**Background**
A supplier to machine builders wants a six-axis collaborative robot arm with a vacuum gripper. Its customers will bolt the arm onto their own carton-packing cabinets, where people work beside it, and some will fit tools of their own.

**Goals**
- Reach 1300 mm and carry 12.5 kg at the tool face, tool included. With the gripper, carry cartons of 340 × 180 × 230 mm and up to 7.5 kg.
- Stand with the full load at full reach for long periods without overheating.
- Turn the first two joints at 120°/s and the others at 180°/s.
- Repeat a position within ±0.1 mm.
- Without outside hoses, let every joint turn one full turn each way.
- Feel contact forces at the tool up to 100 N.
- If power fails at standstill, sink no more than 60 mm and keep hold of the carton, even if the air fails too.
- Let a fitter exchange a joint on site with hand tools.

**Constraints**
- 4,000 a year, at a works cost of about €9,000 with gripper.
- At most 42 kg complete. The foot, without its cable plug, fits a 210 mm circle.
- The cabinet offers four M8 threads and two 8 mm pins on a 170 mm circle, compressed air, and 48 V DC at up to 13 A.
- The tool face follows ISO 9409-1-50-4-M6, with an eight-pin M8 socket beside it.
- IP54, 0 to 50 °C, two shifts a day. Safety to ISO 10218-1.
- The maker is a machining and assembly firm. It has no heat treatment of its own and can pay for only a few new plastic moulds.

# The design

**What 12.5 kg at full stretch asks**

I start with the arm level. Shoulder to elbow is 612.7 mm, elbow to wrist 571.55 mm, and the wrist adds 119.85 mm, so the last axis lies 1304 mm from the shoulder. With the tool turned outward, the tool face can stand 1.351 m out. The payload alone then asks 12.5 × 9.81 × 1.351 = 166 N m of the shoulder. I estimate that links and gripper bring this to 320 N m, and the elbow to 149; both figures add the gripper to the full 12.5 kg. The first wrist joint is worst with a carton, whose centre hangs 294 mm beyond the tool face: 7.5 × 9.81 × 0.428 = 31 N m, about 38 with the gripper.

One joint size throughout would be simplest to make. But the large gear unit weighs 2.9 kg and the small one 0.6. Large gears in three wrists would add 7 kg at about 1.2 m, or 82 N m, and the shoulder would need some 400 N m. I use three sizes: large at base and shoulder, medium at the elbow, small at the wrists. Large and medium share shaft diameters, ball bearings, most brake parts and drive board, which serves the cost.

The links lie side by side, not in a fork. The tubes' centrelines are 137 mm apart and their radii add up to 97.5, so 39.5 mm stays free where the tubes pass. A fork would need a second bearing at each joint and would stop the fold earlier.

**Gears and motors**

A planetary gear with 3 arcminutes of play would let the tool wander 1.1 mm at 1304 mm. That rules it out against ±0.1 mm. I buy strain wave units of nominal ratio 100, which is 101 as mounted here, in sizes 32, 25 and 17, each with its crossed roller bearing. At 120°/s the motor turns at 120 / 360 × 60 × 101 = 2020 rpm, and at 180°/s at 3030.

A closed, uncooled motor gives about 16 kPa of shear at its air gap for long. Torque at the joint is 2π × gap radius² × stack × 16 kPa × 101 × 0.8:

- Large, gap Ø76, stack 30: 352 N m for 320 asked. The joint's limits are 330 at peak and 216 as a cycle's mean.
- Medium, Ø60 × 22: 161 for 149. The limits are 150 and 108.
- Small, Ø32 × 20: 41.6 for 38. The gear allows 54 and 39.

The base holds no gravity torque when upright, but it accelerates the whole arm and its bearing carries the shoulder's moment, so it gets the large joint too. The crossed rollers' moment ratings are still to be confirmed with the gear's supplier; if they fall short of 320 N m at the base, or in a catch of 650 N m there and at the shoulder and 400 at the elbow, larger units must go in.

**Stopping without a heavy brake**

A friction brake on the shoulder's motor must hold 320 / 101 = 3.2 N m. On washers of Ø36 that takes about 520 N of spring force, which a coil would have to lift all day. Instead a sprung pin rises into a four-armed star on the motor shaft, and a 4 W solenoid pushes it clear. The star sits in a slip clutch, which limits the catch's load on the gear. Each clutch must slip at 3.9 to 5.1 N m in its test (elbow 1.75 to 2.25, wrists 0.55 to 0.85). At the joint that is at least 394, 177 and 56 N m, above all three loads.

Gear friction can raise the catching torque by a quarter, to about 650 N m at the base. If all of it arises at the carton, 1.61 m out, the elbow sees about 650 × 1.0 / 1.61 = 400 N m. I size the structure for that. The gears have no margin yet: for a moment they bear 647 N m at the base and 284 at the elbow, and would see 644 and 284. The clutches' upper limits must come down before release.

**Shells, tubes and seams**

Milling a large housing from solid would start from an 11 kg block. Pressure die casting has trouble with the port, whose room is wider than its mouth, and with T6 treatment. I choose gravity die casting in A356 with sand cores, and send the castings out for T6. Walls are 4 to 4.5 mm at the barrels' mouths, and the gear and stator seats are bored afterwards.

Carbon tubes would save about 0.7 kg of the 1.63 kg that both aluminium tubes weigh. The price target decides for 6063 extrusions: Ø110 × 3 and Ø85 × 2.5. The upper tube's bored end, 2.7 thick, sees 650,000 / 23,800 = 27 MPa beside its pin holes, and the forearm's, 2.2 thick, 400,000 / 11,500 = 35. At the holes' edges that triples to 105, against a yield of about 170. Turned 6061 collars are bonded into the tubes and clocked by two pins each.

The large and medium seams have sixteen face teeth, held by two clamp halves with two screws, so a fitter parts them quickly. A pin keeps the clamp from closing at a wrong tooth. The medium clamp takes 17.5 mm of radius. On a wrist of radius 45.5 that would leave 28, and the output screws' counterbores reach 30. The wrists therefore get a spigot and eight radial screws, one of them 5° out of step for clocking.

The caps are PC-ABS mouldings in three sizes, so three moulds serve six joints. The rubber rings over the seams are cut from tube and need no mould. The brake pin's guide is turned from steel that is sold at 30 HRC, because we cannot harden.

**Leads through turning joints**

Outside cables would not survive full turns. Three loose leads, two for power and one for the bus, run through a tube in each hollow shaft, down to Ø8 bore in the wrists. They lie 1.3 mm off centre, so one turn over 99 mm shortens them by (2π × 1.3)² / (2 × 99) = 0.3 mm, which a slack loop gives. Cores of 1.5 mm² carry the 13 A. Each joint has its own drive board and two encoders, one on the motor and one on the output. A second processor watches the output encoder and the currents and can cut the drive.

The gripper's conduit stays outside, since it must come off with the gripper. Four cups stand 258 × 100 mm apart. At 0.6 bar their Ø45 mouths hold 4 × 1590 mm² × 0.06 MPa = 382 N, 5.2 times the carton's weight. The ejector's supply valve is open without current, and a non-return valve keeps the vacuum if the air fails.

**Building and opening it**

Stator, front plate and gear go in from the output side; shaft, rear plate, brake, encoders and board from the cap side. Each joint is tested alone. Then the arm grows from the foot upward, with leads fed through and seams closed one by one, and the caps go on after the tool end. For service a cap comes off with three to six screws. A finger on the solenoid's rod then frees the brake. The gripper comes off whole, by four screws reached through holes in its manifold.

**Check against the brief**

- Reach: met, 1304 mm.
- Payload: the motors cover it by 8 to 10% on these sums, but it is to be tested. At full stretch the shoulder has only 10 N m left under its peak and the elbow 1, so the controller slows such moves. Both exceed their gears' lasting torque there, so in motion it also keeps each cycle's mean below 216 and 108 N m.
- Cartons: hanging, the cups hold them by the sum above; to be tested with real board. Held sideways, at a friction of 0.5, they bear 382 × 0.5 = 191 N or 2.6 times the weight, where twice is usual. The carton's centre then stands 115 mm out from the cups, and with 100 mm between the upper and lower pair its tilt pulls the upper two with 74 × 115 / 100 = 85 N. They hold 191 N, 2.2 times as much. Mouths of Ø37 would give only 1.75 and 1.5 times.
- Long holding at 50 °C: needs a heat run.
- Speeds: missed at full stretch with the full payload or the heaviest carton; otherwise the gearing suits them, to be tested under load. Lifting them at 120°/s through a gear of 80% would ask 320 × 2.09 / 0.8 = 836 W and 271 × 2.09 / 0.8 = 708 W for the shoulder, more than the supply's 48 × 13 = 624 W, so there the controller slows the arm.
- Repeatability: to be tested. A 20-bit encoder step is 0.008 mm at 1304 mm, but the motors' encoders steer the joints, so the gears govern. There 0.1 mm is 16 arcseconds, and the units' repeatability must be checked against that.
- Full turns: missed at the elbow, where the wrist meets the upper arm before the full fold. The joints themselves have no stops, but the shoulder turns only as far as the cabinet allows. The controller keeps the links apart, and the gripper's conduit allows only what its slack gives. A longer elbow step would not free the elbow, as the folded forearm ends 612.7 − 571.55 = 41 mm from the shoulder's axis, inside a housing of 75 mm radius: will the buyer accept the shorter turn, and the slower lift above?
- Contact force: missed, except with light loads. The sensor reads to 100 N, but the full payload alone weighs 123 N, and a carton held out sideways puts 7.5 × 9.81 × 0.31 = 23 N m on a 10 N m sensor. A larger one must replace it, reading at least 123 + 100 = 223 N and, pushed at the carton's far end, 23 + 3 for the 2.7 kg gripper + 100 × 0.42 = 68 N m, if less finely. It may be no taller, as the first wrist joint has only 39 − 38 = 1 N m left, which 10 mm more would use up. Whether one is sold that flat, and its overload rating, must be confirmed before the payload is released; this is my weakest link.
- Sinking: missed at full reach. Each star can turn 90°, or 0.89° at the joint, before its pin catches, which lowers the carton by up to 47 mm. Under the carton's 271 N m the shoulder has then gained up to 271 × 0.0156 = 4.2 J. Without gear friction, a clutch at its lowest setting slips 4.2 / (394 − 271) = 0.034 rad to absorb that, another 55 mm, and the elbow and wrist slip too. Friction lessens this; the drop must be measured. A relay on each drive board must short the motor's windings when current fails, so that star and pin meet slowly; the slip may add 60 − 47 = 13 mm. It also slows an arm freed by hand, which could otherwise drop on the fitter, but its braking at full speed must suit the gears. From the motors' winding data I have still to work out that braking and the current that the contacts must bear, and then to find room for the relay on the wrists' crowded boards.
- Keeping the carton: valves arranged for it; leakage to be tested, and if the 0.27 l of manifold and bars loses its vacuum too soon, a reservoir must be added.
- Joint exchange: arranged for; each joint parts at two seams, of two or eight hex-key screws each, and its leads unplug. An exchange on site is still to be tried.
- Mass: met on estimate, 36.2 kg; to be weighed. Foot: met, Ø190, with its socket standing out to 101 mm from the axis.
- Bolt pattern: met, four Ø8.5 holes, an 8 mm pin hole and a slot on Ø170. Tool face and socket: met, four M6 on Ø50, a Ø63 spigot and eight pins in M8. 48 V supply: the controller must keep the draw within 13 A, to be measured.
- IP54, starting at 0 °C, life over two shifts and ISO 10218-1: to be tested and assessed.
- Cost at 4,000 a year: not costed; quotes must show whether €9,000 is enough. Shared parts, three cap moulds, aluminium tubes and two-screw clamps serve it.

The model that follows has neither the relays nor the larger sensor yet, and I won't release it without both.

design.py (build123d, millimetres) builds the pieces and their assembly, and ends with product, the parts list, where each made piece names the folder of its shop programs. Its other words: bodies: what moves as one, the first standing still; joins: how the copies of a body hold; joints: a tree, each at 0 in the pose drawn; stops: copies that meet at the end of a range; couples: gears, screws, belts and cables; springs: their two ends; cables: drawn only; order: each copy with the way it comes from, and how far; show: about six seconds of the product at work; stands: false if it is held, hung or bolted down; mounted: what a wall, door or bench holds; yearly: how many are made in a year; spec: the ratings, loads, sizes and flows of such a product; drives: what moves each axis; tools: tool points with their payload; tolerances: datums, sizes and fits that matter, by piece. Part 1 of 4:

FILE: design.py
"""Six-axis collaborative arm, 1300 mm reach and 12.5 kg payload, with a vacuum gripper."""
import math
from dataclasses import dataclass, replace
from functools import cache

from build123d import *


# ---------------------------------------------------------------- links and pose
SHOULDER_HEIGHT, UPPER_ARM, FOREARM = 180.7, 612.7, 571.55
SHOULDER_STEP, ELBOW_STEP, WRIST_OFFSET = 176, 137, 174.15
WRIST_STEP = WRIST_OFFSET - SHOULDER_STEP + ELBOW_STEP
WRIST_LINK, TOOL_LINK = 119.85, 116.55
SWING, LEAN, RISE = 8, 0, 3
TRAVEL = 360
POSE = {"base": SWING, "shoulder": -90 - LEAN, "elbow": LEAN + RISE - 90, "wrist 1": 90 + RISE, "wrist 2": -90, "wrist 3": 0}

# ---------------------------------------------------------------- screws, all with a dry locking patch: pitch, clearance hole, counterbore
PITCH = {2.5: 0.45, 3: 0.5, 4: 0.7, 5: 0.8, 6: 1, 8: 1.25}
CLEAR = {3: 3.4, 4: 4.5, 5: 5.5, 6: 6.6}
COUNTERBORE = {3: 6, 4: 7.5, 5: 9}
CAP_HEAD = {3: (5.5, 2.5), 4: (7, 3), 5: (8.5, 4), 6: (10, 5), 8: (13, 6)}  # head, key
SUNK_HEAD, SUNK = 6.72, 0.15  # a countersunk M3 head, and how far it lies under the face
LEAD_IN = -0.5  # a negative third number at a corner is a chamfer, a positive one a radius
EDGE, EDGE_RUN = 0.3, 1.2  # cut edges that a hand meets are broken; beside a cast skin the tool runs on past its scatter
BOND, LAP_BOND = 0.05, 0.1  # adhesive gap a side: of a motor's seats, and of a tube's lap, where the bands leave 0.10 to 0.17 and beads in the epoxy keep it even
PRESS = 0.015  # interference a side, of steel in aluminium
CLOSE, SLIP, GUIDE, RUNNING = 0.005, 0.02, 0.08, 0.03  # play a side: of what centres a gear or encoder, of a pilot, of one beside face teeth or a dowel, and of what runs
UP, DOWN, OUT, IN = (0, 0, 1), (0, 0, -1), (1, 0, 0), (-1, 0, 0)

# ---------------------------------------------------------------- seams; z = 0 is the socket's face, the plug lies above
FLANK = math.tan(math.radians(30))
TEETH, TOOTH_ROOT, TOOTH_TIP, HOLLOW_FLOOR, HOLLOW_WIDTH = 16, 0.3, -2.2, -2.6, 3.2
SOCKET_LIP, PLUG_LIP, LIP_HEIGHT, SOCKET_BACK, PLUG_BACK = -4.5, 1.5, 3, -9, 6
PILOT_LENGTH, PILOT_RECESS, TOOTH_GAP, HOLLOW_GAP = 3.5, 4, 2, 0.4
SEAM_PIN, SEAM_PIN_LENGTH, SEAM_PIN_OUT = 3, 10, 5  # at any other tooth this pin holds the faces 4.5 apart, and the clamp's vee gathers only 3.5
CORD, GLAND_Z, GLAND_WIDTH, GLAND_DEPTH = 1.5, 0.5, 1.85, 1.2  # the pilot's O-ring, squeezed by a fifth
CLAMP_WIDTH, CLAMP_MIDDLE, CLAMP_GAP, CLAMP_SCREW_Z, CLAMP_SEAT, CLAMP_SLOT = 14, (SOCKET_LIP + PLUG_LIP) / 2, 1, 1.5, 6, 6
BAND, STRETCH, CLAMP_BAND, SCREW_BAND = 1.5, 0.02, 10, 7  # rubber ring's height over its seat, stretch and seats
SLIDE_RING, SLIDE_SEAT, SLIDE_LAP = 0.8, 8.5, 2.5  # PTFE ring: its wall, and how far it runs back over the socket and on across the gap
SPIGOT, SEAM_GAP, SEAM_SCREW_Z = 9, 0.5, -4


@dataclass(frozen=True)
class Clamped:
    """Toothed flanges in a split vee clamp."""
    name: str
    r: float
    lip: float
    pilot: float
    screw: int
    screw_r: float
    back = SOCKET_BACK
    neck = property(lambda c: c.lip - LIP_HEIGHT)
    bore = property(lambda c: c.pilot - 8)
    pin_r = property(lambda c: c.pilot - 4.5)
    o_ring = property(lambda c: round(2 * (c.pilot - CORD)))


@dataclass(frozen=True)
class Screwed:
    """A spigot in a socket, with a ring of radial screws."""
    name: str
    r: float
    pilot: float
    screws: int
    back = -SLIDE_SEAT
    step = property(lambda c: c.r - 2)
    bore = property(lambda c: c.pilot - 3)


LARGE_SEAM = Clamped("Large", r=75, lip=62, pilot=55, screw=5, screw_r=68)
MEDIUM_SEAM = Clamped("Medium", r=60, lip=49, pilot=42.5, screw=4, screw_r=54)
FOREARM_SEAM = Screwed("Forearm", r=53, pilot=47.5, screws=12)
WRIST_SEAM = Screwed("Wrist", r=45.5, pilot=40, screws=8)

# ---------------------------------------------------------------- heights above a joint's rear plate
BEARING_TOP, BEARING_LIP, RETAINER, RETAINER_SCREWS, PRELOAD = 0.2, 1, 1.5, (90, 210, 330), 1.5  # within its width and the seat's band the rear bearing stands 0.05 to 0.23 proud, so its retainer always clamps it
HUB_TOP, DRIVER, WASHER, STAR, STAR_ARMS, STAR_ROOT, STAR_TIP = 2.5, 1.5, 1, 1.5, 4, 7, 3
STAR_Z = HUB_TOP + DRIVER + WASHER
DISCS_Z, DISCS_SPARE = STAR_Z + STAR + WASHER + DRIVER, 0.35  # as fitted the disc springs are so far from flat; the stack under the circlip runs from 0.30 tight to 0.48 slack
RING_Z, RING, OUTPUT_RING, TUBE_SHORT, READER, READ_GAP, READER_POSTS, SET_SCREW, SET_SCREW_LENGTH = 13.5, 4, 2.5, 1, 2.5, 0.5, (65, 115), 2.5, 4
SET_SCREWS = (180, 270)
READER_Z = RING_Z + RING + READ_GAP
OUTPUT_RING_Z = READER_Z + 2 * READER + READ_GAP
BOARD_Z, BOARD, BOARD_HOLE, BOARD_HOLE_FLAT, RELEASE_HOLE = 30, 1.6, 6, 5, 2.5
BOARD_TOP = BOARD_Z + BOARD
GAP_PAD, BRIDGE_WALL, BRIDGE_FOOT, BRIDGE_HEAD, BRIDGE_SCREWS = 2.5, 3, 9, 6.5, 9
PIN_D, PIN_FOOT, PIN_COLLAR, PIN_TOP, PIN_STROKE, BRAKE_ANGLE, RELEASE_TOP = 4, -6.5, 3, 8, 2, 180, 38
PIN_GUIDE_D, PIN_GUIDE_NECK, PIN_GUIDE_TOP = 8, 5.8, 2.5
SOLENOID_FRAME, SOLENOID_Z, SOLENOID_TOP, SOLENOID_FOOT, SOLENOID_SCREWS = (16, 12), 11, 25, 2.5, ((-11.5, -2), (11.5, -2))
CABLE_NOTCH, FRONT_SPIGOT, LEAD_SLOT_R = 36, 2, 3
FACE_CORD, FACE_GLAND_WIDTH, FACE_GLAND_DEPTH = 1, 1.5, 0.75  # the O-rings that close a gear's grease room: squeezed by a quarter, the groove 70% full
ROTOR_HUB, ROTOR_RIM = 3.5, 5.5  # walls of a hollow rotor: round the shaft, and of yoke and magnets
TUBE_HUB_R, BUSH, BUSH_PLAY = 12, 6, 0.15  # a side: the bands of gear seat, both pilots, bearing seat and the tube's run-out add up to no more
GEAR_SCREWS, OUTPUT_SCREWS, FLANGE_GRIP, SPLINE_PILOT = 12, 16, 6, 1.5
CAP_WALL, CAP_DRAFT, BEAD, BEAD_HEIGHT, FOAM, FOAM_FITTED, RECESS_R = 2.5, 3, 0.8, 3, 2, 1.35, 3.6
RIB, RIB_DEPTH, RIB_REACH, RIB_PLAY = 1.2, 2.5, 4, 0.2  # the ribs that centre a cap in its housing's mouth
RELIEF, PANEL_ANGLE, PANEL_WIDTH, PANEL_TOP, SPINE_WIDTH = 0.5, 154, 22, 43, 5  # raised panel and spine on a wrist cap's deep side
EARTH_SCREW_Z, SPOT_FACE = -12, 0.3  # the earthing screw behind each wrist seam

# ---------------------------------------------------------------- plugs and wires
SIGNAL_DEPTH, SIGNAL_HEIGHT, SIGNAL_PLUG, SIGNAL_PITCH = 4, 4.2, 2, 1.25
ENCODER_PLUG_X = 6.5  # the motor encoder's plug has six ways and the output encoder's seven, so neither goes into the other's socket
TAB_DEPTH, TAB_Z, TAB_PLUG, TAB_WIDTH, TAB_HEIGHT = 8, 4, 9, 6.4, 3.2  # DIN 46244 4.8 tab in its sleeve, which passes the narrowest cable tube
BRAKE_PLUG_ANGLE = 205


@dataclass(frozen=True)
class Wire:
    """One of the harness's three loose leads: where its plugs stand on a drive board, and where it lies in a cable tube."""
    plug: str
    d: float
    finish: str
    reach: float  # of the plug beyond its socket's mouth
    height: float
    port: tuple  # back from the board's slot, and along it
    axis: tuple  # radius and angle
    lay: float


HARNESS = {"plus": Wire("Supply terminal", 2.2, "#b3261e plastic", TAB_PLUG, TAB_Z, port=(0, 2.6), axis=(17.5, 158), lay=0),  # 1.5 mm2 in ETFE
           "minus": Wire("Return terminal", 2.2, "black plastic", TAB_PLUG, TAB_Z, port=(0, 9.6), axis=(17.5, 202), lay=240),
           "bus": Wire("Bus plug", 2, "grey plastic", SIGNAL_PLUG, SIGNAL_HEIGHT / 2, port=(9, 16), axis=(19, 125), lay=120)}
LAY_R, WIRE_BEND = 1.3, 7
GRIP_R, GRIP_LENGTH, GRIP_SQUEEZE = 1.6, 4, 0.4  # the strain relief in a board's hole has a bore for each lead, so much under its size
P_CLIP_BORE, P_CLIP_WALL, P_CLIP_WIDTH, P_CLIP_REACH, P_CLIP_Y = 4.4, 1, 6, 7, 16  # screwed shut it is 0.2 under the three leads
P_CLIP_Z = P_CLIP_BORE / 2 + P_CLIP_WALL


@dataclass(frozen=True)
class PowerPlug:
    """Six ways in two rows, two for each phase of a motor."""
    piece: str
    pitch: float
    width: float
    depth: float
    height: float
    reach: float
    holes: tuple  # in the board, from the middle of the mouth: x, y, diameter


MICRO_FIT = PowerPlug("Motor plug", 3, 12.6, 10, 7.4, 7.5, ((-4.6, 0, 3),))
MINI_FIT = PowerPlug("Arm motor plug", 4.2, 13.8, 12.8, 10, 10, ((-6.6, -4.2, 3), (-6.6, 4.2, 3), *((x, y, 1.8) for x in (-13.9, -19.4) for y in (-4.2, 0, 4.2))))


@dataclass(frozen=True)
class Shaft:
    """What follows from a motor shaft's size: bearings, seals, brake, encoders and board (radii)"""
    name: str
    r: float
    bore: float
    nose: float
    seat: float
    bearing: str
    bearing_r: float
    bearing_w: float
    seal_r: float
    seal_w: float
    clip: float
    groove: float
    washer_r: float
    pin_r: float
    ring_r: float
    plate: float
    board_r: float
    board_post: float
    board_slot: tuple
    bridge: tuple  # the row of power switches: its middle and length
    plug: PowerPlug
    lead: float  # one phase of the motor
    tube = property(lambda s: s.bore - 1)
    tube_seat = property(lambda s: s.tube - RUNNING - PRESS)
    flat = property(lambda s: s.r - 0.8)
    raceway = property(lambda s: (2 * s.r + s.bearing_r) / 3)
    board_flat = property(lambda s: s.board_r - 5)
    ring_hub = property(lambda s: s.tube + 4.5)


ARM_SHAFT = Shaft("Arm", r=12.5, bore=9, nose=11, seat=14, bearing="6805", bearing_r=18.5, bearing_w=7, seal_r=16, seal_w=4, clip=1.2,
                  groove=11.95, washer_r=18, pin_r=30, ring_r=22, plate=5, board_r=47, board_post=30.5, board_slot=(30, 21), bridge=(3, 39), plug=MINI_FIT, lead=3)
WRIST_SHAFT = Shaft("Wrist", r=8.5, bore=6, nose=7.5, seat=9.75, bearing="6803", bearing_r=13, bearing_w=5, seal_r=11.5, seal_w=3, clip=1,
                    groove=8.1, washer_r=13, pin_r=22, ring_r=15, plate=4.5, board_r=38, board_post=21, board_slot=(21, 16), bridge=(-1.3, 33), plug=MICRO_FIT, lead=1.6)


@dataclass(frozen=True)
class Module:
    """One size of joint. z is its axis, with the output below and the cap above; the side port points along +x at z = 0."""
    name: str
    seam: object
    shaft: Shaft
    r: float
    wall: float
    blend: float
    output: float  # seam faces
    port: float
    rim: float  # the cap's seat: height on the axis, slope
    rim_slope: float
    crown: float
    crown_slope: float
    crown_r: float
    corner: float
    post_r: float
    posts: tuple  # angle, length
    ribs: tuple
    gear: int  # strain wave gear, hat type: its size, then its main radii
    gear_r: float
    pitch_r: float
    spline_r: float
    race_r: float
    fixed_circle: float
    output_circle: float
    screw: int
    screw_lengths: tuple
    widths: tuple  # output flange, circular spline, output bearing, flexspline brim, front plate
    bulkhead: float
    stator_r: float
    gap_r: float
    stack: float
    winding: float
    torque: tuple  # lasting and peak, N m
    speed: float
    clutch: tuple  # the brake's disc springs, in series: count, thickness, free cone of one, N as fitted
    slip: tuple  # N m between which each star must slip in the module's test
    o_rings: tuple  # bores: over the flexspline's brim, and under the circular spline
    dip: float  # how steeply the harness's loop falls behind its clip
    grams: tuple  # flexspline, circular spline, wave generator, inner ring, outer ring, stator, rotor
    nose_seal: tuple = ()  # between output flange and housing: inner and outer radius, width
    sunk: bool = False  # the winding reaches down beside the front plate's hub
    web: float = 0  # of a rotor that is hollow between its hub and its yoke
    plate_screws: tuple = (90, 180, 330)  # angles of the rear plate's screws in the motor cup
    nose = property(lambda m: m.output + (PLUG_BACK if isinstance(m.seam, Clamped) else SEAM_GAP))
    spline_z = property(lambda m: m.output + m.widths[0])
    race_z = property(lambda m: m.spline_z + m.widths[1])
    brim_z = property(lambda m: m.race_z + m.widths[2])
    front_z = property(lambda m: m.brim_z + m.widths[3])
    ledge = property(lambda m: m.front_z + m.widths[4])
    front_top = property(lambda m: m.ledge + FRONT_SPIGOT)
    stack_z = property(lambda m: (m.ledge if m.sunk else m.front_top) + 1 + m.winding)
    stack_top = property(lambda m: m.stack_z + m.stack)
    rear_z = property(lambda m: m.stack_top + m.winding + 1)
    deck = property(lambda m: m.rear_z + BEARING_LIP + m.shaft.bearing_w)
    front_bearing = property(lambda m: m.front_top - m.shaft.bearing_w)
    rear_bearing = property(lambda m: m.rear_z + BEARING_LIP + BEARING_TOP)
    cup_top = property(lambda m: m.deck - m.shaft.plate)
    cup_r = property(lambda m: m.stator_r + 7)
    mouth = property(lambda m: m.r - m.wall)
    plate_r = property(lambda m: m.mouth - 1.5)
    hub_z = property(lambda m: m.spline_z + 4)
    hub_top = property(lambda m: m.race_z + 6)
    clutch_room = property(lambda m: m.clutch[0] * m.clutch[1] + DISCS_SPARE)
    clip_z = property(lambda m: m.deck + DISCS_Z + m.clutch_room)
    lead_z = property(lambda m: m.stack_top + 2)


LARGE = Module("Large", LARGE_SEAM, ARM_SHAFT, r=75.5, wall=4.5, blend=5, output=-88.5, port=SHOULDER_STEP - 88.5,
               rim=54, rim_slope=21, crown=88, crown_slope=10, crown_r=550, corner=10, post_r=65.5,
               posts=((30, 60), (90, 50), (150, 40), (210, 40), (270, 50), (330, 60)), ribs=(45, 135, 225, 315),
               gear=32, gear_r=71, pitch_r=40.5, spline_r=55, race_r=59, fixed_circle=66, output_circle=50, screw=5, screw_lengths=(40, 30),
               widths=(15, 14, 24.4, 3.6, 4), bulkhead=12, stator_r=55, gap_r=38, stack=30, winding=6, web=5, plate_screws=(60, 180, 300),
               torque=(216, 330), speed=120, clutch=(2, 0.75, 1.1, 675), slip=(3.9, 5.1), o_rings=(120, 86), dip=30,
               grams=(240, 450, 320, 990, 940, 1150, 430), nose_seal=(57.5, 72.5, 10))
MEDIUM = Module("Medium", MEDIUM_SEAM, ARM_SHAFT, r=60.5, wall=4, blend=5, output=-72, port=77,
                rim=38, rim_slope=22, crown=71, crown_slope=8, crown_r=420, corner=9, post_r=51.5,
                posts=((45, 45), (135, 35), (225, 35), (315, 45)), ribs=(30, 120, 240, 330),
                gear=25, gear_r=55, pitch_r=31.5, spline_r=42.5, race_r=45.5, fixed_circle=51, output_circle=38.5, screw=4, screw_lengths=(35, 25),
                widths=(14, 10, 20.7, 3.3, 4), bulkhead=10, stator_r=41, gap_r=30, stack=22, winding=4, sunk=True, web=5,
                torque=(108, 150), speed=180, clutch=(2, 0.6, 0.9, 285), slip=(1.75, 2.25), o_rings=(92, 67), dip=60,
                grams=(130, 190, 150, 430, 410, 390, 240), nose_seal=(45, 56, 8))
SMALL = Module("Small", WRIST_SEAM, WRIST_SHAFT, r=46, wall=4, blend=8, output=-54.5, port=WRIST_LINK - 54.5,
               rim=31.5, rim_slope=20, crown=59.5, crown_slope=0, crown_r=450, corner=6.5, post_r=38,
               posts=((60, 40), (180, 40), (300, 40)), ribs=(35, 120, 240, 325),
               gear=17, gear_r=40, pitch_r=21.5, spline_r=30, race_r=32, fixed_circle=37, output_circle=27, screw=3, screw_lengths=(30, 20),
               widths=(0.5, 6.5, 17, 3, 3), bulkhead=9, stator_r=26, gap_r=16, stack=20, winding=4, sunk=True,
               torque=(39, 54), speed=180, clutch=(4, 0.45, 0.6, 135), slip=(0.55, 0.85), o_rings=(65, 46), dip=50,
               grams=(70, 65, 55, 175, 205, 210, 70))
LONG = replace(SMALL, port=WRIST_STEP + SMALL.output)  # wrist 2 has a longer port

# ---------------------------------------------------------------- foot, tubes, elbow bend
FOOT_R, FOOT_RIM, FOOT_NECK, FOOT_ROOM, FOOT_SEAM = 95, 22, 76, 65, SHOULDER_HEIGHT + LARGE.output
FOOT_CIRCLE, FOOT_BOLTS, POCKET_R, POCKET_AT, POCKET_FLOOR = 85, (45, 135, 225, 315), 10.5, 72, 22  # a pocket is a square vee, its rounded corner toward the axis
FOOT_LINE_Z, FOOT_LINE, FOOT_LINE_DEPTH, FOOT_CLIP_AT = 14, 1.1, 0.5, (0, -57)
FOOT_PIN, FOOT_PIN_DEPTH, FOOT_SLOT, INLET_Z, INLET_FACE, INLET_THREAD, EARTH_AT, LUG = 8, 10, 2, 58, 76, 20, (0, 53), 0.8
FOOT_ROOF = FOOT_SEAM + SOCKET_BACK - 10
UPPER_R, UPPER_WALL, FORE_R, FORE_WALL, LAP = 55, 3, 42.5, 2.5, 25
TUBE_SKIM, LINK_PIN, LINK_PIN_LENGTH, LINK_PIN_Z, LINK_PINS = 0.3, 4, 6, 8, (0, 180)  # each end is bored for its collar, which two pins clock
SHOULDER_COLLAR, ELBOW_COLLAR, FOREARM_COLLAR, WRIST_COLLAR = 42, 44, 36, 18
UPPER_TUBE = UPPER_ARM - LARGE.port - MEDIUM.port - SHOULDER_COLLAR - ELBOW_COLLAR
BEND_SEAM, BEND_PORT, BEND_DEPTH, BEND_CORNER, BEND_WALL = ELBOW_STEP + MEDIUM.output, 72, 54, 50, 4
FORE_TUBE = FOREARM - BEND_PORT - SMALL.port - FOREARM_COLLAR - WRIST_COLLAR

# ---------------------------------------------------------------- tool end; z = 0 is the tool face
TOOL_SEAM, TOOL_STEP, TOOL_FLOOR, TOOL_SOCKET_Z, TOOL_R = TOOL_LINK + SMALL.output, 25, 33, 41, 37
TOOL_LINE_Z, TOOL_LINE, TOOL_LINE_DEPTH = 41.75, 0.5, 0.25
ISO_SPIGOT, ISO_HEIGHT, ISO_RECESS, ISO_DEPTH, ISO_CIRCLE, ISO_PIN = 31.5, 6.5, 15.75, 6, 25, 6  # ISO 9409-1-50-4-M6
SENSOR_Z, SENSOR_R, SENSOR_RIM, SENSOR_HUB, SENSOR_TOP, SENSOR_CIRCLES, SENSOR_GASKET = 14, 32, 24, 21, 27, (16, 27), 35.5
TOOL_BOARD_R, TOOL_POST_R, TOOL_POST, TOOL_POSTS = 30, 25.5, 8, (0, 120, 240)

# ---------------------------------------------------------------- gripper, under the tool face
BODY_HALF, BODY_TOP, BODY_BOTTOM, BODY_DEPTH, BODY_ROOF, BODY_WALL, BODY_RIB, COVER = 72, 3, -82, 74, -4, 3.5, 10, 2
COVER_SCREW_X, COVER_SCREW_Z, RIB_X, SCREW_BOSS, SHOULDER_RUN, SHOULDER_DROP = 64, (-56, -17), 23, 4, 28, 13
COVER_SCREWS = tuple((side * COVER_SCREW_X, z) for side in (-1, 1) for z in COVER_SCREW_Z)
MANIFOLD_W, MANIFOLD_L, MANIFOLD_BOTTOM, MANIFOLD_WALL, MANIFOLD_ROOF, CHAMBER_HALF, CHAMBER_ROOF = 76, 152, -153, 2, 4, 9, 8
MANIFOLD_SCREWS = tuple((side * RIB_X, y) for side in (-1, 1) for y in (-8.5, 8.5))
KEY_HOLE = 10.5  # passes a flange screw and its key
LID, LID_SCREW_X, GASKET, GASKET_FITTED = 3, 14, 1.5, 1.2
LID_SCREWS = tuple((side * LID_SCREW_X, z) for side in (-1, 1) for z in (BODY_BOTTOM - SCREW_BOSS - 1, MANIFOLD_BOTTOM + SCREW_BOSS + 1))
BAR_R, BAR_WALL, BAR_Z, BAR_Y, CUP_X, BAR_END = 10, 1.5, -133, 50, 129, 7
BALL_R, BALL_NECK, CUP_HEIGHT, CUP_R = 20, 26, 20, 25
G18, G18_PITCH = 9.73, 0.907  # G1/8 pipe thread, set with sealant
EJECTOR_Y, EJECTOR_R, EJECTOR_H, HOLDER_H, HOLDER_FRONT, HOLDER_SCREW_Z = -60, 20, 52, 14, -80, -76
HOLDER_SHOULDER = 9
CARTON = (340, 180, 230)
CARTON_Z = BAR_Z - BALL_NECK - CUP_HEIGHT - CARTON[2] / 2
ARM_PAYLOAD = 12.5  # kg at the tool face, tool included
GRIPPER_PAYLOAD = 7.5  # kg at a carton's centre: at full reach 271, 130 and 38 N m on shoulder, elbow and wrist 1; at 0.6 bar of vacuum the cups hold 5.2 times its weight hanging, and 2.2 times sideways, where the tilt decides
CONDUIT = 28
END_AT, END_SLEEVE, END_FOOT, END_SCREWS = -10, (-8, 30), 4, (-30, -16)  # the conduit's end fitting, down the body's left shoulder


# ================================================================ sketches and holes
def polar(r, angle, z=0):
    return r * math.cos(math.radians(angle)), r * math.sin(math.radians(angle)), z


def spaced(count, first=0):
    return [first + 360 * k / count for k in range(count)]


def eased(points):
    """A closed outline with its corners rounded or chamfered: each point, with the centre of the arc that reaches it."""
    out = []
    for before, here, after in zip([points[-1], *points[:-1]], points, [*points[1:], points[0]]):
        p, size = Vector(*here[:2]), here[2] if len(here) > 2 else 0
        a, b = ((Vector(*q[:2]) - p).normalized() for q in (before, after))
        half = math.acos(max(-1, min(1, a.dot(b)))) / 2
        if size > 0:
            run = size / math.tan(half)
            out += [(p + a * run, None), (p + b * run, p + (a + b).normalized() * (size / math.sin(half)))]
        else:
            out += [(p - a * size, None), (p - b * size, None)] if size else [(p, None)]
    return out


def outline(points, plane=Plane.XZ):
    path = eased(points)
    with BuildSketch(plane) as sketch:
        with BuildLine():
            for (start, _), (end, centre) in zip([path[-1], *path[:-1]], path):
                if centre is None:
                    Line(start, end)
                else:
                    ThreePointArc(start, centre + ((start + end) / 2 - centre).normalized() * (start - centre).length, end)
        make_face()
    return sketch.sketch


def band(inner, outer, low, high):
    return [(inner, low), (outer, low), (outer, high), (inner, high)]


def lifted(points, z):
    return [(p[0], p[1] + z, *p[2:]) for p in points]


def edge_break(r, z, into):
    """What is turned off the edge between a face and the cast skin; into is +1 where the metal lies above the face."""
    before, after = z - into * EDGE, z + into * EDGE_RUN
    return [(r - 2 * EDGE, before), (r - EDGE + EDGE_RUN, after), (r + 3, after), (r + 3, before)]


def fine_line(r, z, floor, depth):
    """A shallow groove round a skin, its flanks at 45 degrees: mouth, floor, floor, mouth."""
    half, mouth = floor / 2, floor / 2 + depth + 0.5
    return [(r + 0.5, z + mouth), (r - depth, z + half), (r - depth, z - half), (r + 0.5, z - mouth)]


def mirrored(half):
    return [*half, *((-p[0], *p[1:]) for p in half[::-1])]


BACK_PLANE = Plane.XZ.rotated((0, 0, 180))
PORT_PLANE = Plane((0, 0, 0), x_dir=(0, 0, 1), z_dir=(0, 1, 0))  # sections about the side port: radius, then x


@dataclass(frozen=True)
class Drilled:
    """A hole: thread is its tapped length, seat a counterbore's diameter and depth, sink a countersink's diameter."""
    at: tuple
    along: tuple
    d: float
    depth: float
    thread: float = 0
    seat: tuple = None
    sink: float = 0
    blind: bool = False
    reamed: bool = False
    fine: float = 0
    pitch = property(lambda h: h.fine or PITCH[h.d])
    core = property(lambda h: round(h.d - h.pitch, 1) if h.thread else h.d)


def tapped(at, along, d, thread, fine=0):
    return Drilled(at, along, d, thread + 2 * (fine or PITCH[d]), thread, blind=True, fine=fine)


def drill(holes):
    """Cuts the holes in the piece that is being built."""
    cutters = []
    for h in holes:
        r, core, lead = h.d / 2, h.core / 2, -0.5
        mouth = [(r, lead)]
        if h.seat:
            mouth = [(h.seat[0] / 2, lead), (h.seat[0] / 2, h.seat[1]), (r, h.seat[1])]
        if h.sink:
            mouth = [(h.sink / 2 - lead, lead), (r, h.sink / 2 - r)]
        wall = [(r, h.thread), (core, h.thread), (core, h.depth)] if 0 < h.thread < h.depth else [(r, h.depth)]
        section = outline([(0, lead), *mouth, *wall, (0, h.depth + 0.6 * core * h.blind)])
        cutters.append(Plane(h.at, z_dir=h.along) * Solid.revolve(section.face(), 360, Axis.Z))
    add(cutters, mode=Mode.SUBTRACT)


def turned(section, holes=()):
    with BuildPart() as piece:
        revolve(outline(section), Axis.Z)
        if holes:
            drill(holes)
    return piece.part


# ================================================================ seams
def socket_section(c):
    """The end of a port, from its bore round to the shell."""
    if isinstance(c, Clamped):
        return [(c.bore, c.back), (c.bore, PILOT_LENGTH), (c.pilot - GUIDE, PILOT_LENGTH, LEAD_IN), (c.pilot - GUIDE, 0), (c.lip, 0), (c.lip, c.back)]
    return [(c.bore, c.back), (c.bore, 0), (c.step, 0, -0.3), (c.step, c.back)]


def socket_cut(c):
    """The clamp's groove, or the spigot's seat."""
    if isinstance(c, Clamped):
        return [(c.lip + 1, SOCKET_LIP + FLANK), (c.neck, SOCKET_LIP - LIP_HEIGHT * FLANK), (c.neck, c.back), (c.lip + 1, c.back)]
    return [(0, 0.5), (c.pilot + 1, 0.5), (c.pilot, -0.5), (c.pilot, -SPIGOT), (0, -SPIGOT)]


def gland(c):
    return [(c.pilot + 0.2, GLAND_Z + GLAND_WIDTH), (c.pilot - GLAND_DEPTH, GLAND_Z + GLAND_WIDTH), (c.pilot - GLAND_DEPTH, GLAND_Z), (c.pilot + 0.2, GLAND_Z)]


def plug_section(c):
    """The end of an output flange or collar, from the inside outward."""
    if isinstance(c, Clamped):
        return [(c.pilot, PILOT_RECESS), (c.pilot, TOOTH_ROOT, LEAD_IN), (c.pilot + TOOTH_GAP, TOOTH_ROOT), (c.pilot + TOOTH_GAP, TOOTH_TIP), (c.lip, TOOTH_TIP)]
    return [(c.pilot - SLIP, -SPIGOT, -0.8)]


def plug_groove(c):
    return [(c.lip + 1, PLUG_LIP - FLANK), (c.neck, PLUG_LIP + LIP_HEIGHT * FLANK), (c.neck, PLUG_BACK), (c.lip + 1, PLUG_BACK)]


def tooth_half(z):
    """Half a tooth's width at height z. All teeth are alike, so their flanks make one seat; tips and roots stay clear."""
    return HOLLOW_WIDTH / 2 + (z - HOLLOW_FLOOR) / FLANK


def tooth_prisms(c):
    low, high = tooth_half(HOLLOW_FLOOR), tooth_half(TOOTH_ROOT)
    flanks = outline([(-low, HOLLOW_FLOOR), (low, HOLLOW_FLOOR), (high, TOOTH_ROOT), (-high, TOOTH_ROOT)], Plane.YZ.offset(c.pilot + HOLLOW_GAP))
    return [Rot(0, 0, angle) * Solid.extrude(flanks.face(), (c.lip - c.pilot + 1, 0, 0)) for angle in spaced(TEETH)]


def cut_teeth(c, z=0):
    ring = Solid.revolve(outline(band(c.pilot + 1, c.lip + 0.5, TOOTH_TIP - 0.2, TOOTH_ROOT)).face(), 360, Axis.Z)
    add([Pos(0, 0, z) * gap for gap in ring.cut(*tooth_prisms(c)).solids()], mode=Mode.SUBTRACT)


def seam_angles(c):
    """One screw stands out of step, which clocks the seam."""
    return [a + 5 * (k == 0) for k, a in enumerate(spaced(c.screws, 180 / c.screws))]


def socket_holes(c, frame):
    if isinstance(c, Clamped):
        return [Drilled(point(frame, (c.pin_r, 0, PILOT_LENGTH)), way(frame, DOWN), SEAM_PIN, SEAM_PIN_LENGTH - SEAM_PIN_OUT + 1, blind=True, reamed=True)]
    wall = c.r - c.bore + 1.5
    earth = Drilled(point(frame, (-c.r - 1, 0, EARTH_SCREW_Z)), way(frame, OUT), 3, wall, thread=wall, seat=(COUNTERBORE[3], SPOT_FACE + 1))
    screws = [Drilled(point(frame, polar(c.step, a, SEAM_SCREW_Z)), way(frame, polar(-1, a)), CLEAR[3], c.step - c.pilot + 0.5, sink=SUNK_HEAD + 2 * SUNK) for a in seam_angles(c)]
    return screws + [earth] * (c is WRIST_SEAM)


def plug_holes(c, z=0):
    if isinstance(c, Clamped):
        return [Drilled((c.pin_r, 0, z + PILOT_RECESS), UP, CLEAR[SEAM_PIN], SEAM_PIN_OUT + 0.5, blind=True)]
    return [tapped(polar(c.pilot, a, z + SEAM_SCREW_Z), polar(-1, a), 3, 6) for a in seam_angles(c)]


def add_socket(c, frame):
    """Adds a seam's socket to the piece that is being built."""
    add(frame * Solid.revolve(outline(socket_section(c)).face(), 360, Axis.Z))
    add(frame * Solid.revolve(outline(socket_cut(c)).face(), 360, Axis.Z), mode=Mode.SUBTRACT)
    if isinstance(c, Clamped):
        add([frame * cut for cut in (*tooth_prisms(c), Solid.revolve(outline(gland(c)).face(), 360, Axis.Z))], mode=Mode.SUBTRACT)
    drill(socket_holes(c, frame))


def break_shoulder(c, frame):
    """Breaks the edge at which the cast shell ends behind a socket."""
    add(frame * Solid.revolve(outline(edge_break(c.r, c.back, -1)).face(), 360, Axis.Z), mode=Mode.SUBTRACT)


def point(frame, at):
    return tuple((frame * Pos(*at)).position)


def way(frame, direction):
    return tuple((frame * Pos(*direction)).position - frame.position)


def port_frame(x):
    return Pos(x, 0, 0) * Rot(0, 90, 0)


def clamp_section(c):
    half, step = CLAMP_WIDTH / 2, CLAMP_WIDTH / 2 - CLAMP_BAND
    return [(c.neck + 0.5, -half, LEAD_IN), (c.r + 0.5, -half, LEAD_IN), (c.r + 0.5, step), (c.r - 1, step), (c.r - 1, half, -0.3), (c.neck + 0.5, half, LEAD_IN)]


def clamp_groove(c):
    half = lambda r: (PLUG_LIP - SOCKET_LIP) / 2 + (c.lip - r) * FLANK
    return [(c.neck, half(c.neck)), (c.lip + 0.4, half(c.lip + 0.4)), (c.lip + 0.4, -half(c.lip + 0.4)), (c.neck, -half(c.neck))]


def clamp_holes(c):
    mouth = math.ceil(math.sqrt(c.r ** 2 - (c.screw_r - COUNTERBORE[c.screw] / 2) ** 2))
    return [Drilled((c.screw_r, mouth, CLAMP_SCREW_Z), (0, -1, 0), CLEAR[c.screw], mouth, seat=(COUNTERBORE[c.screw], mouth - CLAMP_SEAT)),
            tapped((-c.screw_r, CLAMP_GAP / 2, CLAMP_SCREW_Z), (0, 1, 0), c.screw, 11)]


def clamp_half(c):
    with BuildPart() as clamp:
        revolve(outline(clamp_section(c)), Axis.Z)
        revolve(outline(clamp_groove(c)), Axis.Z, mode=Mode.SUBTRACT)
        split(bisect_by=Plane.ZX.offset(CLAMP_GAP / 2))
        drill(clamp_holes(c))
        with BuildSketch(Plane.YZ.offset(c.screw_r)):
            SlotCenterPoint((c.r / 2, CLAMP_SCREW_Z), (CLAMP_SEAT + CLAMP_SLOT / 2 + 1, CLAMP_SCREW_Z), CLAMP_SLOT)
        extrude(amount=c.r - c.screw_r, mode=Mode.SUBTRACT)
    return clamp.part


def flat_ring_section(c):
    """Drawn free, inside the seat over which it is stretched"""
    seat, width = (c.r - 1, CLAMP_BAND + SEAM_GAP) if isinstance(c, Clamped) else (c.step + SLIDE_RING, SCREW_BAND)
    return band(round(seat * (1 - STRETCH), 1), seat + BAND, 0, width)


def slide_ring_section(c):
    """It bridges the gap, and the rubber ring presses it on a turned step to each side; its bright collar keeps that ring in place."""
    seat, collar_, end = c.step + SLIDE_RING, c.step + 2 * SLIDE_RING, SLIDE_LAP - SCREW_BAND
    return [(c.step, c.back), (collar_, c.back), (collar_, end), (seat, end), (seat, SLIDE_LAP), (c.step, SLIDE_LAP)]


def slide_step(c):
    """The step beyond the gap on which the slide ring runs."""
    return [(c.step, SEAM_GAP, -0.3), (c.step, SLIDE_LAP + SEAM_GAP)]


def slide_ring(c):
    return turned(slide_ring_section(c))  # the scarf cut at which it opens is not drawn


def o_ring(bore, cord):
    with BuildPart() as ring:
        Torus((bore + cord) / 2, cord / 2)
    return ring.part


# ================================================================ joint housings and caps
def rim_plane(m, lift=0):
    return Plane(Pos(0, 0, m.rim) * Rot(0, -m.rim_slope, 0)).offset(lift)


def blended(section, port_r, length, blend):
    """A barrel with a side port, blended where they meet."""
    with BuildPart() as tee:
        revolve(outline(section, BACK_PLANE), Axis.Z)
        revolve(outline(band(0, port_r, 0, length), PORT_PLANE), Axis.X)
        fillet(tee.edges().filter_by(GeomType.BSPLINE), blend)
    return tee.part


@cache
def housing_skin(m):
    return blended(band(0, m.r, m.nose - 10, m.r + 30), m.seam.r, m.port + 10, m.blend)


def port_room(c, face, wall):
    """The cast room behind a socket, and the bore through it."""
    end = face + c.back - 6
    return [(0, 0), (c.r - wall, 0), (c.r - wall, end, 3), (c.bore, end), (c.bore, face + 30), (0, face + 30)]


@cache
def housing_room(m, stock=2):
    """The room as cast: gear chamber, bulkhead, motor cup and mouth with their machining stock, and the port"""
    inner, chamber, floor = m.mouth, m.gear_r - stock, m.ledge + m.bulkhead
    under, over, cup_bore = m.ledge - stock, m.cup_top + stock, m.stator_r - 0.5 - stock
    with BuildPart() as room:
        revolve(outline(port_room(m.seam, m.port, m.wall + 0.7), PORT_PLANE), Axis.X)
        revolve(outline([(0, m.nose - 30), (chamber, m.nose - 30), (chamber, under + 0.1, 3), (cup_bore + 1, under + 0.1), (cup_bore + 1, floor - 0.1), (inner, floor - 0.1, 3),
                         (inner, m.cup_top), (m.plate_r, m.cup_top + 1), (m.plate_r, m.r + 35), (0, m.r + 35)], BACK_PLANE), Axis.Z)
        revolve(outline([(cup_bore, under), (inner + 2, under, 1.5), (inner + 2, floor, 1.5), (m.cup_r, floor, 3), (m.cup_r, over), (cup_bore, over)], BACK_PLANE), Axis.Z, mode=Mode.SUBTRACT)
    return room.part


def housing_bores(m):
    """Seal seat, gear seat, stator seat and the rear plate's pilot, from the nose inward. The gear seat centres both the reducer and the front plate."""
    entry = [(m.gear_r + 1, m.nose), (m.gear_r + 0.5, m.nose + 0.5)]
    if m.nose_seal:
        _, r, width = m.nose_seal
        entry = [(r + 0.5, m.nose), (r, m.nose + 1), (r, m.nose + width), (m.gear_r + 0.5, m.nose + width)]
    return [*entry, (m.gear_r + 0.5, m.brim_z - 9), (m.gear_r + CLOSE, m.brim_z - 8), (m.gear_r + CLOSE, m.ledge),
            (m.stator_r + BOND, m.ledge, LEAD_IN), (m.stator_r + BOND, m.stack_top), (m.stator_r - 1, m.stack_top), (m.stator_r - 1, m.cup_top)]


def gear_spots(m, z):
    return [polar(m.fixed_circle, a, z) for a in spaced(GEAR_SCREWS, 15)]


def output_spots(m, z):
    return [polar(m.output_circle, a, z) for a in spaced(OUTPUT_SCREWS, 180 / OUTPUT_SCREWS)]


def plate_spots(m, z):
    return [polar(m.cup_r - 4, a, z) for a in m.plate_screws]


def housing_holes(m):
    return [*(Drilled(p, UP, m.screw, m.bulkhead + 1, thread=m.bulkhead + 1) for p in gear_spots(m, m.ledge)),
            *(tapped(p, DOWN, 3, 7.5) for p in plate_spots(m, m.cup_top))]


def lead_slot(m):
    """Open at the top of the motor cup, so that the motor's lead is laid in with its plug on: y and z."""
    half, floor = max(2 * m.shaft.lead, LEAD_SLOT_R + 0.5), m.lead_z - LEAD_SLOT_R
    return [(-half, m.cup_top + 1), (-half, floor, LEAD_SLOT_R), (half, floor, LEAD_SLOT_R), (half, m.cup_top + 1)]


def nose_break(m):
    """A wrist's barrel ends at the slide ring's step, the others at the nose."""
    return edge_break(m.r, m.nose + SLIDE_LAP * isinstance(m.seam, Screwed), 1)


def housing(m):
    with BuildPart() as casting:
        add(housing_skin(m))
        split(bisect_by=Plane.XY.offset(m.nose))
        split(bisect_by=Plane.YZ.offset(m.port + m.seam.back), keep=Keep.BOTTOM)
        split(bisect_by=rim_plane(m), keep=Keep.BOTTOM)
        add(housing_room(m), mode=Mode.SUBTRACT)
        revolve(outline([(0, m.nose), *housing_bores(m), (m.mouth, m.cup_top), (m.mouth, m.r + 35), (0, m.r + 35)], BACK_PLANE), Axis.Z, mode=Mode.SUBTRACT)
        extrude(outline(lead_slot(m), Plane.YZ), amount=m.cup_r + 1, dir=OUT, mode=Mode.SUBTRACT)
        if isinstance(m.seam, Screwed):
            (r, low, _), (_, high) = lifted(slide_step(m.seam), m.output)
            revolve(outline([(r - 0.6, low - 0.3), (m.r + 1, low - 0.3), (m.r + 1, high), (r, high), (r, low + 0.3)], BACK_PLANE), Axis.Z, mode=Mode.SUBTRACT)
        revolve(outline(nose_break(m), BACK_PLANE), Axis.Z, mode=Mode.SUBTRACT)
        break_shoulder(m.seam, port_frame(m.port))
        add_socket(m.seam, port_frame(m.port))
        drill(housing_holes(m))
    return casting.part


def rim_ellipse(m, r, lift):
    """The barrel's section of radius r, lift above the cap's seat and parallel to it."""
    with BuildSketch(Plane(Pos(0, 0, lift) * rim_plane(m).location)) as sketch:
        Ellipse(r / math.cos(math.radians(m.rim_slope)), r)
    return sketch.sketch


@cache
def cap_dome(m, inset):
    """The cap's drafted side, rounded corner and crown, inset from the skin; it runs on below the seat."""
    side = lambda lift: m.r - inset - lift * math.tan(math.radians(CAP_DRAFT))
    with BuildPart() as dome:
        loft([rim_ellipse(m, side(lift), lift) for lift in (-20, 70)], ruled=True)
        with Locations(Pos(0, 0, m.crown) * Rot(0, -m.crown_slope, 0) * Pos(0, 0, -m.crown_r)):
            Sphere(m.crown_r - inset, rotation=(90, 0, 0), mode=Mode.INTERSECT)
        fillet(dome.faces().filter_by(GeomType.SPHERE).edges(), m.corner - inset)
    return dome.part


def cap_seats(m):
    """Where each cap screw's head bears, with x pointing outward."""
    return [Rot(0, 0, angle) * Pos(m.post_r, 0, m.deck + length + CAP_WALL) for angle, length in m.posts]


def cap_scallops(m, grow):
    """The screw recesses, open to the side; grown by a wall they are the bosses behind."""
    r = RECESS_R + grow
    with BuildPart() as scallop:
        with BuildSketch(Plane.XY.offset(-grow)):
            SlotCenterPoint((8, 0), (0, 0), 2 * r)
        extrude(amount=16, taper=-5)
    return [seat * scallop.part for seat in cap_seats(m)]


def cap_relief(m):
    """The raised panel on the deep side, and the spine under the screw there."""
    with BuildPart() as relief:
        for angle, width, top in ((PANEL_ANGLE, PANEL_WIDTH, PANEL_TOP), (180, SPINE_WIDTH, m.crown - m.corner - 3)):
            face = Plane(Rot(0, 0, angle) * Plane.YZ.offset(m.mouth - 2).location)
            extrude(outline(mirrored([(width / 2 + 0.8, 0), (width / 2, top, 1)]), face), amount=10, dir=face.z_dir)
        add(cap_dome(m, -RELIEF), mode=Mode.INTERSECT)
    return relief.part


def cap_ribs(m):
    """They hang from the crown to below the seat, and find the housing's milled mouth."""
    r, ribs = m.mouth - RIB_PLAY, []
    with BuildPart() as rib:
        seat = RIB_REACH + FOAM_FITTED + 2
        extrude(outline([(r - RIB_DEPTH, 0), (r - 0.05, 0, -1), (r, seat), (m.r, seat), (m.r, 60), (r - RIB_DEPTH - 3, 60)]), amount=RIB, both=True)
        extrude(outline(mirrored([(RIB / 2, 0), (RIB - 0.05, 60)]), Plane.YZ), amount=m.r, dir=OUT, mode=Mode.INTERSECT)
    for angle in m.ribs:
        tip = m.rim + polar(r, angle)[0] * math.tan(math.radians(m.rim_slope)) - RIB_REACH
        ribs.append((Rot(0, 0, angle) * Pos(0, 0, tip) * rib.part) & cap_dome(m, CAP_WALL - 0.5))
    return ribs


@cache
def cap_outside(m):
    with BuildPart() as outside:
        add(cap_dome(m, 0))
        if isinstance(m.seam, Screwed):
            add(cap_relief(m))
        add(cap_scallops(m, 0), mode=Mode.SUBTRACT)
        loft([rim_ellipse(m, m.r + out, lift) for out, lift in ((BEAD + 0.1, -1), (BEAD - 0.1, BEAD_HEIGHT), (-0.6, BEAD_HEIGHT + 1.5))], ruled=True)
        split(bisect_by=rim_plane(m, FOAM_FITTED))
    return outside.part


@cache
def cap_inside(m):
    with BuildPart() as inside:
        add(cap_dome(m, CAP_WALL))
        add(cap_scallops(m, CAP_WALL), mode=Mode.SUBTRACT)
        with Locations(*cap_seats(m)):
            Cylinder(CLEAR[3] / 2 + 0.1, CAP_WALL + 1, align=(Align.CENTER, Align.CENTER, Align.MAX))
    return inside.part


def cap(m):
    with BuildPart() as shell:
        add(cap_outside(m))
        add(cap_inside(m), mode=Mode.SUBTRACT)
        add(cap_ribs(m))
    return shell.part


def gasket_ellipses(m):
    return [(r / math.cos(math.radians(m.rim_slope)), r) for r in (m.r, m.mouth + 0.5)]


def cap_gasket(m):
    outer, inner = gasket_ellipses(m)
    with BuildPart() as gasket:
        with BuildSketch():
            Ellipse(*outer)
            Ellipse(*inner, mode=Mode.SUBTRACT)
        extrude(amount=FOAM)
    return gasket.part


# ================================================================ made pieces inside a joint
def flange_face(m):
    return m.output + (PILOT_RECESS if isinstance(m.seam, Clamped) else -SPIGOT)


def tube_foot(m):
    """The cable tube stands on a shoulder in the output flange; a toothed flange has a hub for it, as high as its teeth."""
    return m.output + (TOOTH_TIP if isinstance(m.seam, Clamped) else -SPIGOT) + 1


def face_gland(bore, face, into):
    """The groove of a grease room's O-ring, inside the ring of screws; into is +1 where the metal lies above the face."""
    r = (bore + FACE_CORD) / 2
    return band(r - FACE_GLAND_WIDTH / 2, r + FACE_GLAND_WIDTH / 2, face - into * 0.2, face + into * FACE_GLAND_DEPTH)


def flange_section(m):
    """The tube's seat is bored in one chucking with the spline's face and pilot."""
    c, s, top, foot = m.seam, m.shaft, m.spline_z + 2.5, tube_foot(m)
    if isinstance(c, Clamped):
        land, step = m.nose_seal[0], PLUG_BACK - SEAM_GAP
        outside = [(TUBE_HUB_R, foot - 1), (TUBE_HUB_R, flange_face(m)),
                   *lifted([*plug_section(c), (c.lip, PLUG_LIP), (c.neck, PLUG_LIP + LIP_HEIGHT * FLANK), (c.neck, step), (land, step)], m.output), (land, top, -1)]
    else:
        outside = [*lifted(plug_section(c), m.output), (c.pilot - SLIP, top, LEAD_IN)]
    seal = m.spline_z - s.seal_w
    return [*outside, (m.spline_r + CLOSE, top, LEAD_IN), (m.spline_r + CLOSE, m.spline_z), (s.nose + 3, m.spline_z, -0.3), (s.nose + 3, seal),
            (s.tube_seat, seal, -0.3), (s.tube_seat, foot), (s.tube - 1, foot), (s.tube - 1, foot - 1)]

def flange_holes(m):
    face = flange_face(m)
    return [Drilled(p, UP, CLEAR[m.screw], m.spline_z - face, seat=(COUNTERBORE[m.screw], m.spline_z - FLANGE_GRIP - face)) for p in output_spots(m, face)]


def output_flange(m):
    with BuildPart() as flange:
        revolve(outline(flange_section(m)), Axis.Z)
        revolve(outline(face_gland(m.o_rings[1], m.spline_z, -1)), Axis.Z, mode=Mode.SUBTRACT)
        drill(flange_holes(m) + plug_holes(m.seam, m.output))
        if isinstance(m.seam, Clamped):
            cut_teeth(m.seam, m.output)
    return flange.part


def front_plate_section(m):
    """The floating bearing stands on its spring. The hole under the seal guides the shaft within 0.2 while the magnets enter their 0.5 air gap."""
    s, floor = m.shaft, m.front_bearing - PRELOAD
    seal, guide, spigot = floor - 1 - s.seal_w, s.r + 0.2, m.gap_r if m.sunk else m.stator_r - 0.2
    return [(guide, seal - 1.5), (s.bearing_r + 4, seal - 1.5, LEAD_IN), (s.bearing_r + 4, m.front_z, 1), (m.gear_r, m.front_z), (m.gear_r, m.ledge, LEAD_IN),
            (spigot, m.ledge), (spigot, m.front_top, LEAD_IN), (s.bearing_r, m.front_top, LEAD_IN), (s.bearing_r, floor),
            (s.seal_r, floor, -0.3), (s.seal_r, seal), (guide, seal, -0.3)]


def front_plate_holes(m):
    return [Drilled(p, UP, CLEAR[m.screw], m.widths[4]) for p in gear_spots(m, m.front_z)]


def front_plate(m):
    """The gear's screws clamp it, so no hole lies inside its O-ring."""
    with BuildPart() as plate:
        revolve(outline(front_plate_section(m)), Axis.Z)
        revolve(outline(face_gland(m.o_rings[0], m.front_z, 1)), Axis.Z, mode=Mode.SUBTRACT)
        drill(front_plate_holes(m))
    return plate.part


def rear_plate_section(m):
    """The locating bearing lies between its lip and the retainer, and takes the wave generator's thrust both ways: 207, 120 and 64 N by size."""
    s, pilot = m.shaft, m.stator_r - 1 - CLOSE
    return [(s.bearing_r - 2, m.rear_z), (pilot, m.rear_z, LEAD_IN), (pilot, m.cup_top), (m.plate_r, m.cup_top, -0.3), (m.plate_r, m.deck, -0.3),
            (s.bearing_r, m.deck, -0.3), (s.bearing_r, m.rear_bearing), (s.bearing_r - 2, m.rear_bearing)]


def retainer_spots(s, z=0):
    return [polar(s.bearing_r + 3.5, a, z) for a in RETAINER_SCREWS]


def retainer_outline(s):
    return [(*polar((s.bearing_r + 5) / math.cos(math.radians(30)), a)[:2], 2) for a in spaced(6, 30)]


def retainer_holes(s):
    return [(0, 0, 2 * s.bearing_r - 4), *((x, y, CLEAR[3]) for x, y, _ in retainer_spots(s))]


def bearing_retainer(s):
    return flat_piece(retainer_outline(s), retainer_holes(s), RETAINER)


def brake_spot(s):
    return Rot(0, 0, BRAKE_ANGLE + 90) * Pos(0, -s.pin_r, 0)


def bridge_spots(s, z=0):
    return [(s.bridge[0] + side * BRIDGE_SCREWS, 3 - s.pin_r - BRIDGE_FOOT, z) for side in (-1, 1)]


def bridge_outline(s):
    """A Z section, y and z: its foot on the rear plate, its head under the power switches."""
    web, top = -s.pin_r - BRIDGE_WALL, BOARD_Z - GAP_PAD
    foot, head = -s.pin_r - BRIDGE_FOOT, BRIDGE_HEAD - s.pin_r
    return [(foot, 0, 0.5), (-s.pin_r, 0, 0.5), (-s.pin_r, top - 2, 1), (head, top - 2, 0.5), (head, top, 0.5), (web, top, 0.5), (web, 2), (foot, 2, 0.5)]


def bridge_holes(s):
    return [Drilled(p, DOWN, CLEAR[3], 2) for p in bridge_spots(s, 2)]


def heat_bridge(s):
    """With its pad 4.5 K/W from the board to the housing: 4 W lift the board by 11 K, where air alone would leave 28."""
    with BuildPart() as bridge:
        extrude(outline(bridge_outline(s), Plane.YZ.offset(s.bridge[0])), amount=s.bridge[1] / 2, both=True)
        drill(bridge_holes(s))
    return bridge.part


def gap_pad(s):
    with BuildPart() as pad:
        with Locations((s.bridge[0], -s.pin_r - BRIDGE_WALL, 0)):
            Box(s.bridge[1], BRIDGE_WALL + BRIDGE_HEAD, GAP_PAD, align=(Align.CENTER, Align.MIN, Align.MIN))
    return pad.part


def board_spots(s, z=0):
    return [(x * s.board_post, y * s.board_post, z) for x in (-1, 1) for y in (-1, 1)]


def reader_spots(s, z=0):
    return [polar(s.pin_r + 5.5, a, z) for a in READER_POSTS]


def port_clip(m):
    """Where the harness's clip is screwed to the rear plate, beside the notch."""
    return Pos(m.cup_r - 3.5, P_CLIP_Y, m.deck)


def rear_plate_holes(m):
    s, thick, brake = m.shaft, m.deck - m.rear_z, Pos(0, 0, m.deck) * brake_spot(m.shaft)
    posts = [*board_spots(s, m.deck), *reader_spots(s, m.deck), *retainer_spots(s, m.deck), *bridge_spots(s, m.deck), point(port_clip(m), (0, 0, 0)),
             *(point(brake, (x, y, 0)) for x, y in SOLENOID_SCREWS), *(polar(m.post_r, a, m.deck) for a, _ in m.posts)]
    through = lambda p: thick if math.hypot(*p[:2]) < m.stator_r + 0.5 else s.plate
    return [*(Drilled(p, DOWN, 3, through(p), thread=through(p)) for p in posts), *(Drilled(p, DOWN, CLEAR[3], s.plate) for p in plate_spots(m, m.deck)),
            Drilled(point(brake, (0, 0, 0)), DOWN, PIN_GUIDE_D, thick, reamed=True)]


def plate_notch(m):
    return [(m.plate_r + 8, -CABLE_NOTCH / 2), (m.plate_r + 8, CABLE_NOTCH / 2), (m.cup_r, CABLE_NOTCH / 2, 6), (m.cup_r, -CABLE_NOTCH / 2, 6)]


def rear_plate(m):
    with BuildPart() as plate:
        revolve(outline(rear_plate_section(m)), Axis.Z)
        extrude(outline(plate_notch(m), Plane.XY.offset(m.deck)), amount=10, both=True, mode=Mode.SUBTRACT)
        drill(rear_plate_holes(m))
    return plate.part


def shaft_section(m, stock=0):
    """stock: what turning leaves on the ground seats."""
    s, low, top = m.shaft, m.spline_z - m.shaft.seal_w + 0.5, m.deck + RING_Z + RING
    r, nose = s.r + stock, s.nose + stock
    return [(s.bore, low), (nose, low, LEAD_IN), (nose, m.spline_z + 1), (r, m.spline_z + 1, LEAD_IN), (r, m.front_top), (s.seat, m.front_top), (s.seat, m.stack_z - 2),
            (s.seat + 1.5, m.stack_z - 2), (s.seat + 1.5, m.stack_z), (s.seat - BOND, m.stack_z), (s.seat - BOND, m.rear_bearing, -0.3), (r, m.rear_bearing),
            (r, m.deck + RING_Z, -0.3), (nose, m.deck + RING_Z), (nose, top, -0.3), (s.bore, top, -0.3)]


def shaft_grooves(m):
    """DIN 471 grooves under the wave generator and over the brake."""
    s, top = m.shaft, m.clip_z + m.shaft.clip
    return [band(s.groove, s.r + 1, low, low + s.clip + 0.1) for low in (m.hub_z - s.clip, top - s.clip - 0.1)]


def motor_shaft(m):
    s = m.shaft
    with BuildPart() as shaft:
        revolve(outline(shaft_section(m)), Axis.Z)
        for groove in shaft_grooves(m):
            revolve(outline(groove), Axis.Z, mode=Mode.SUBTRACT)
        extrude(outline(band(s.flat, s.r + 1, m.spline_z, m.hub_top)), amount=s.r, both=True, mode=Mode.SUBTRACT)  # drives the wave generator
        for side in (-1, 1):  # they drive the brake's washers
            extrude(outline(band(side * s.flat, side * (s.r + 1), m.deck + HUB_TOP - 0.5, m.deck + RING_Z + 1)), amount=s.r, both=True, mode=Mode.SUBTRACT)
    return shaft.part


def tube_length(m):
    return m.deck + OUTPUT_RING_Z + OUTPUT_RING - TUBE_SHORT - tube_foot(m)


def cable_tube_skin(m):
    """Ground in one holding: the pressed end, the waist in the motor shaft's bush, and the encoder ring's seat."""
    r, waist, top = m.shaft.tube - RUNNING, m.shaft.tube - BUSH_PLAY, m.deck + RING_Z + RING - tube_foot(m)
    return [(r - 0.3, 0), (r, 0.6), (r, top - BUSH - 2), (waist, top - BUSH - 1.5), (waist, top + 2), (r, top + 2.3), (r, tube_length(m) - 0.6), (r - 0.3, tube_length(m))]


def cable_tube(m):
    """It is the output encoder's shaft. A guided ram presses it into the flange, and its free end is checked to run true within 0.05."""
    bore = m.shaft.tube - 1
    return turned([(bore, 0), *cable_tube_skin(m), (bore, tube_length(m))])


def hub_section(s):
    """The brake's springs press it on the locating bearing's inner ring."""
    return [(s.r + 0.05, BEARING_TOP, -0.3), *band(s.r + 0.05, s.seat, BEARING_TOP, HUB_TOP)[1:]]


def drive_washer(s):
    with BuildPart() as washer:
        Cylinder(s.washer_r, DRIVER, align=(Align.CENTER, Align.CENTER, Align.MIN))
        with BuildSketch():
            Circle(s.r + 0.1)
            Rectangle(2 * s.flat + 0.1, 2 * s.washer_r, mode=Mode.INTERSECT)
        extrude(amount=DRIVER, mode=Mode.SUBTRACT)
    return washer.part


def star_outline(s):
    """A light ring with tapered arms, which spring as the pin's collar catches them; its thin stem clears their tips."""
    root, tip, between = s.washer_r, s.pin_r - 1.5, 180 / STAR_ARMS
    arm = [(root, -STAR_ROOT / 2, 1.5), (tip, -STAR_TIP / 2, 1), (tip, STAR_TIP / 2, 1), (root, STAR_ROOT / 2, 1.5),
           (*polar(root / math.cos(math.radians(between - 15)) + 0.6, between)[:2], root - 2)]
    return [(*point(Rot(0, 0, a), (x, y, 0))[:2], radius) for a in spaced(STAR_ARMS, 45) for x, y, radius in arm]


def brake_star(s):
    with BuildPart() as star:
        extrude(outline(star_outline(s), Plane.XY), amount=STAR, dir=UP)
        Hole(s.r + 0.1)
    return star.part


def pin_section(stock=0):
    r = PIN_D / 2 - SLIP + stock
    return [(0, PIN_FOOT), (r, PIN_FOOT, -0.3 - stock), (r, PIN_COLLAR), (3.5, PIN_COLLAR), (3.5, PIN_COLLAR + STAR, -0.3), (1, PIN_COLLAR + STAR), (1, PIN_TOP, -0.2), (0, PIN_TOP)]


def make_brake_pin():
    return turned(pin_section())


def pin_guide_section(s):
    """Pressed in by a hollow ram that lands on the rear plate; on the wrists it ends over the motor cup. It guides 6.7 of the engaged pin.
    A blow of 1.3 kN (wrists 0.7) puts 335 MPa on its bore, 690 on the pin, and 170 (230) on the aluminium."""
    r, neck, bore = PIN_GUIDE_D / 2 + PRESS, PIN_GUIDE_NECK / 2, PIN_D / 2
    foot = 0.1 - s.plate if s is WRIST_SHAFT else -BEARING_LIP - s.bearing_w
    return [(bore, foot), (r, foot, -0.3), (r, 0), (neck, 0), (neck, PIN_GUIDE_TOP, -0.3), (bore, PIN_GUIDE_TOP)]


SPRING_OUTER, SPRING_WIRE, SPRING_COILS, SPRING_FREE = 6.8, 0.4, 3, 6.8  # 0.6 N engaged, 1.25 N released: the pin is up in 3.8 ms, and at full speed an arm passes every 5


def make_brake_spring():
    return turned(band(SPRING_OUTER / 2 - SPRING_WIRE, SPRING_OUTER / 2, 0, PIN_COLLAR))


def board_sockets(s):
    """Each socket of a drive board: its piece, the middle of its mouth and the way it faces."""
    x, y, sockets = s.board_slot[0] - 0.5, s.board_flat - 1, {}
    for name, wire in HARNESS.items():
        sockets[f"port {name}"] = (wire.plug, x - wire.port[0], wire.port[1], 0)
        sockets[f"axis {name}"] = (wire.plug, *polar(*wire.axis)[:2], wire.axis[1] + 180)
    return sockets | {"motor": (s.plug.piece, x, -s.board_slot[1] / 2, 0), "brake": ("Brake plug", *polar(s.board_flat, BRAKE_PLUG_ANGLE)[:2], BRAKE_PLUG_ANGLE),
                      "motor encoder": ("Signal plug", ENCODER_PLUG_X, y, 90), "output encoder": ("Output signal plug", -ENCODER_PLUG_X - SIGNAL_PITCH / 2, y, 90)}


def motor_socket_holes(s):
    _, x, y, _ = board_sockets(s)["motor"]
    return [(x + back, y + side, d) for back, side, d in s.plug.holes]
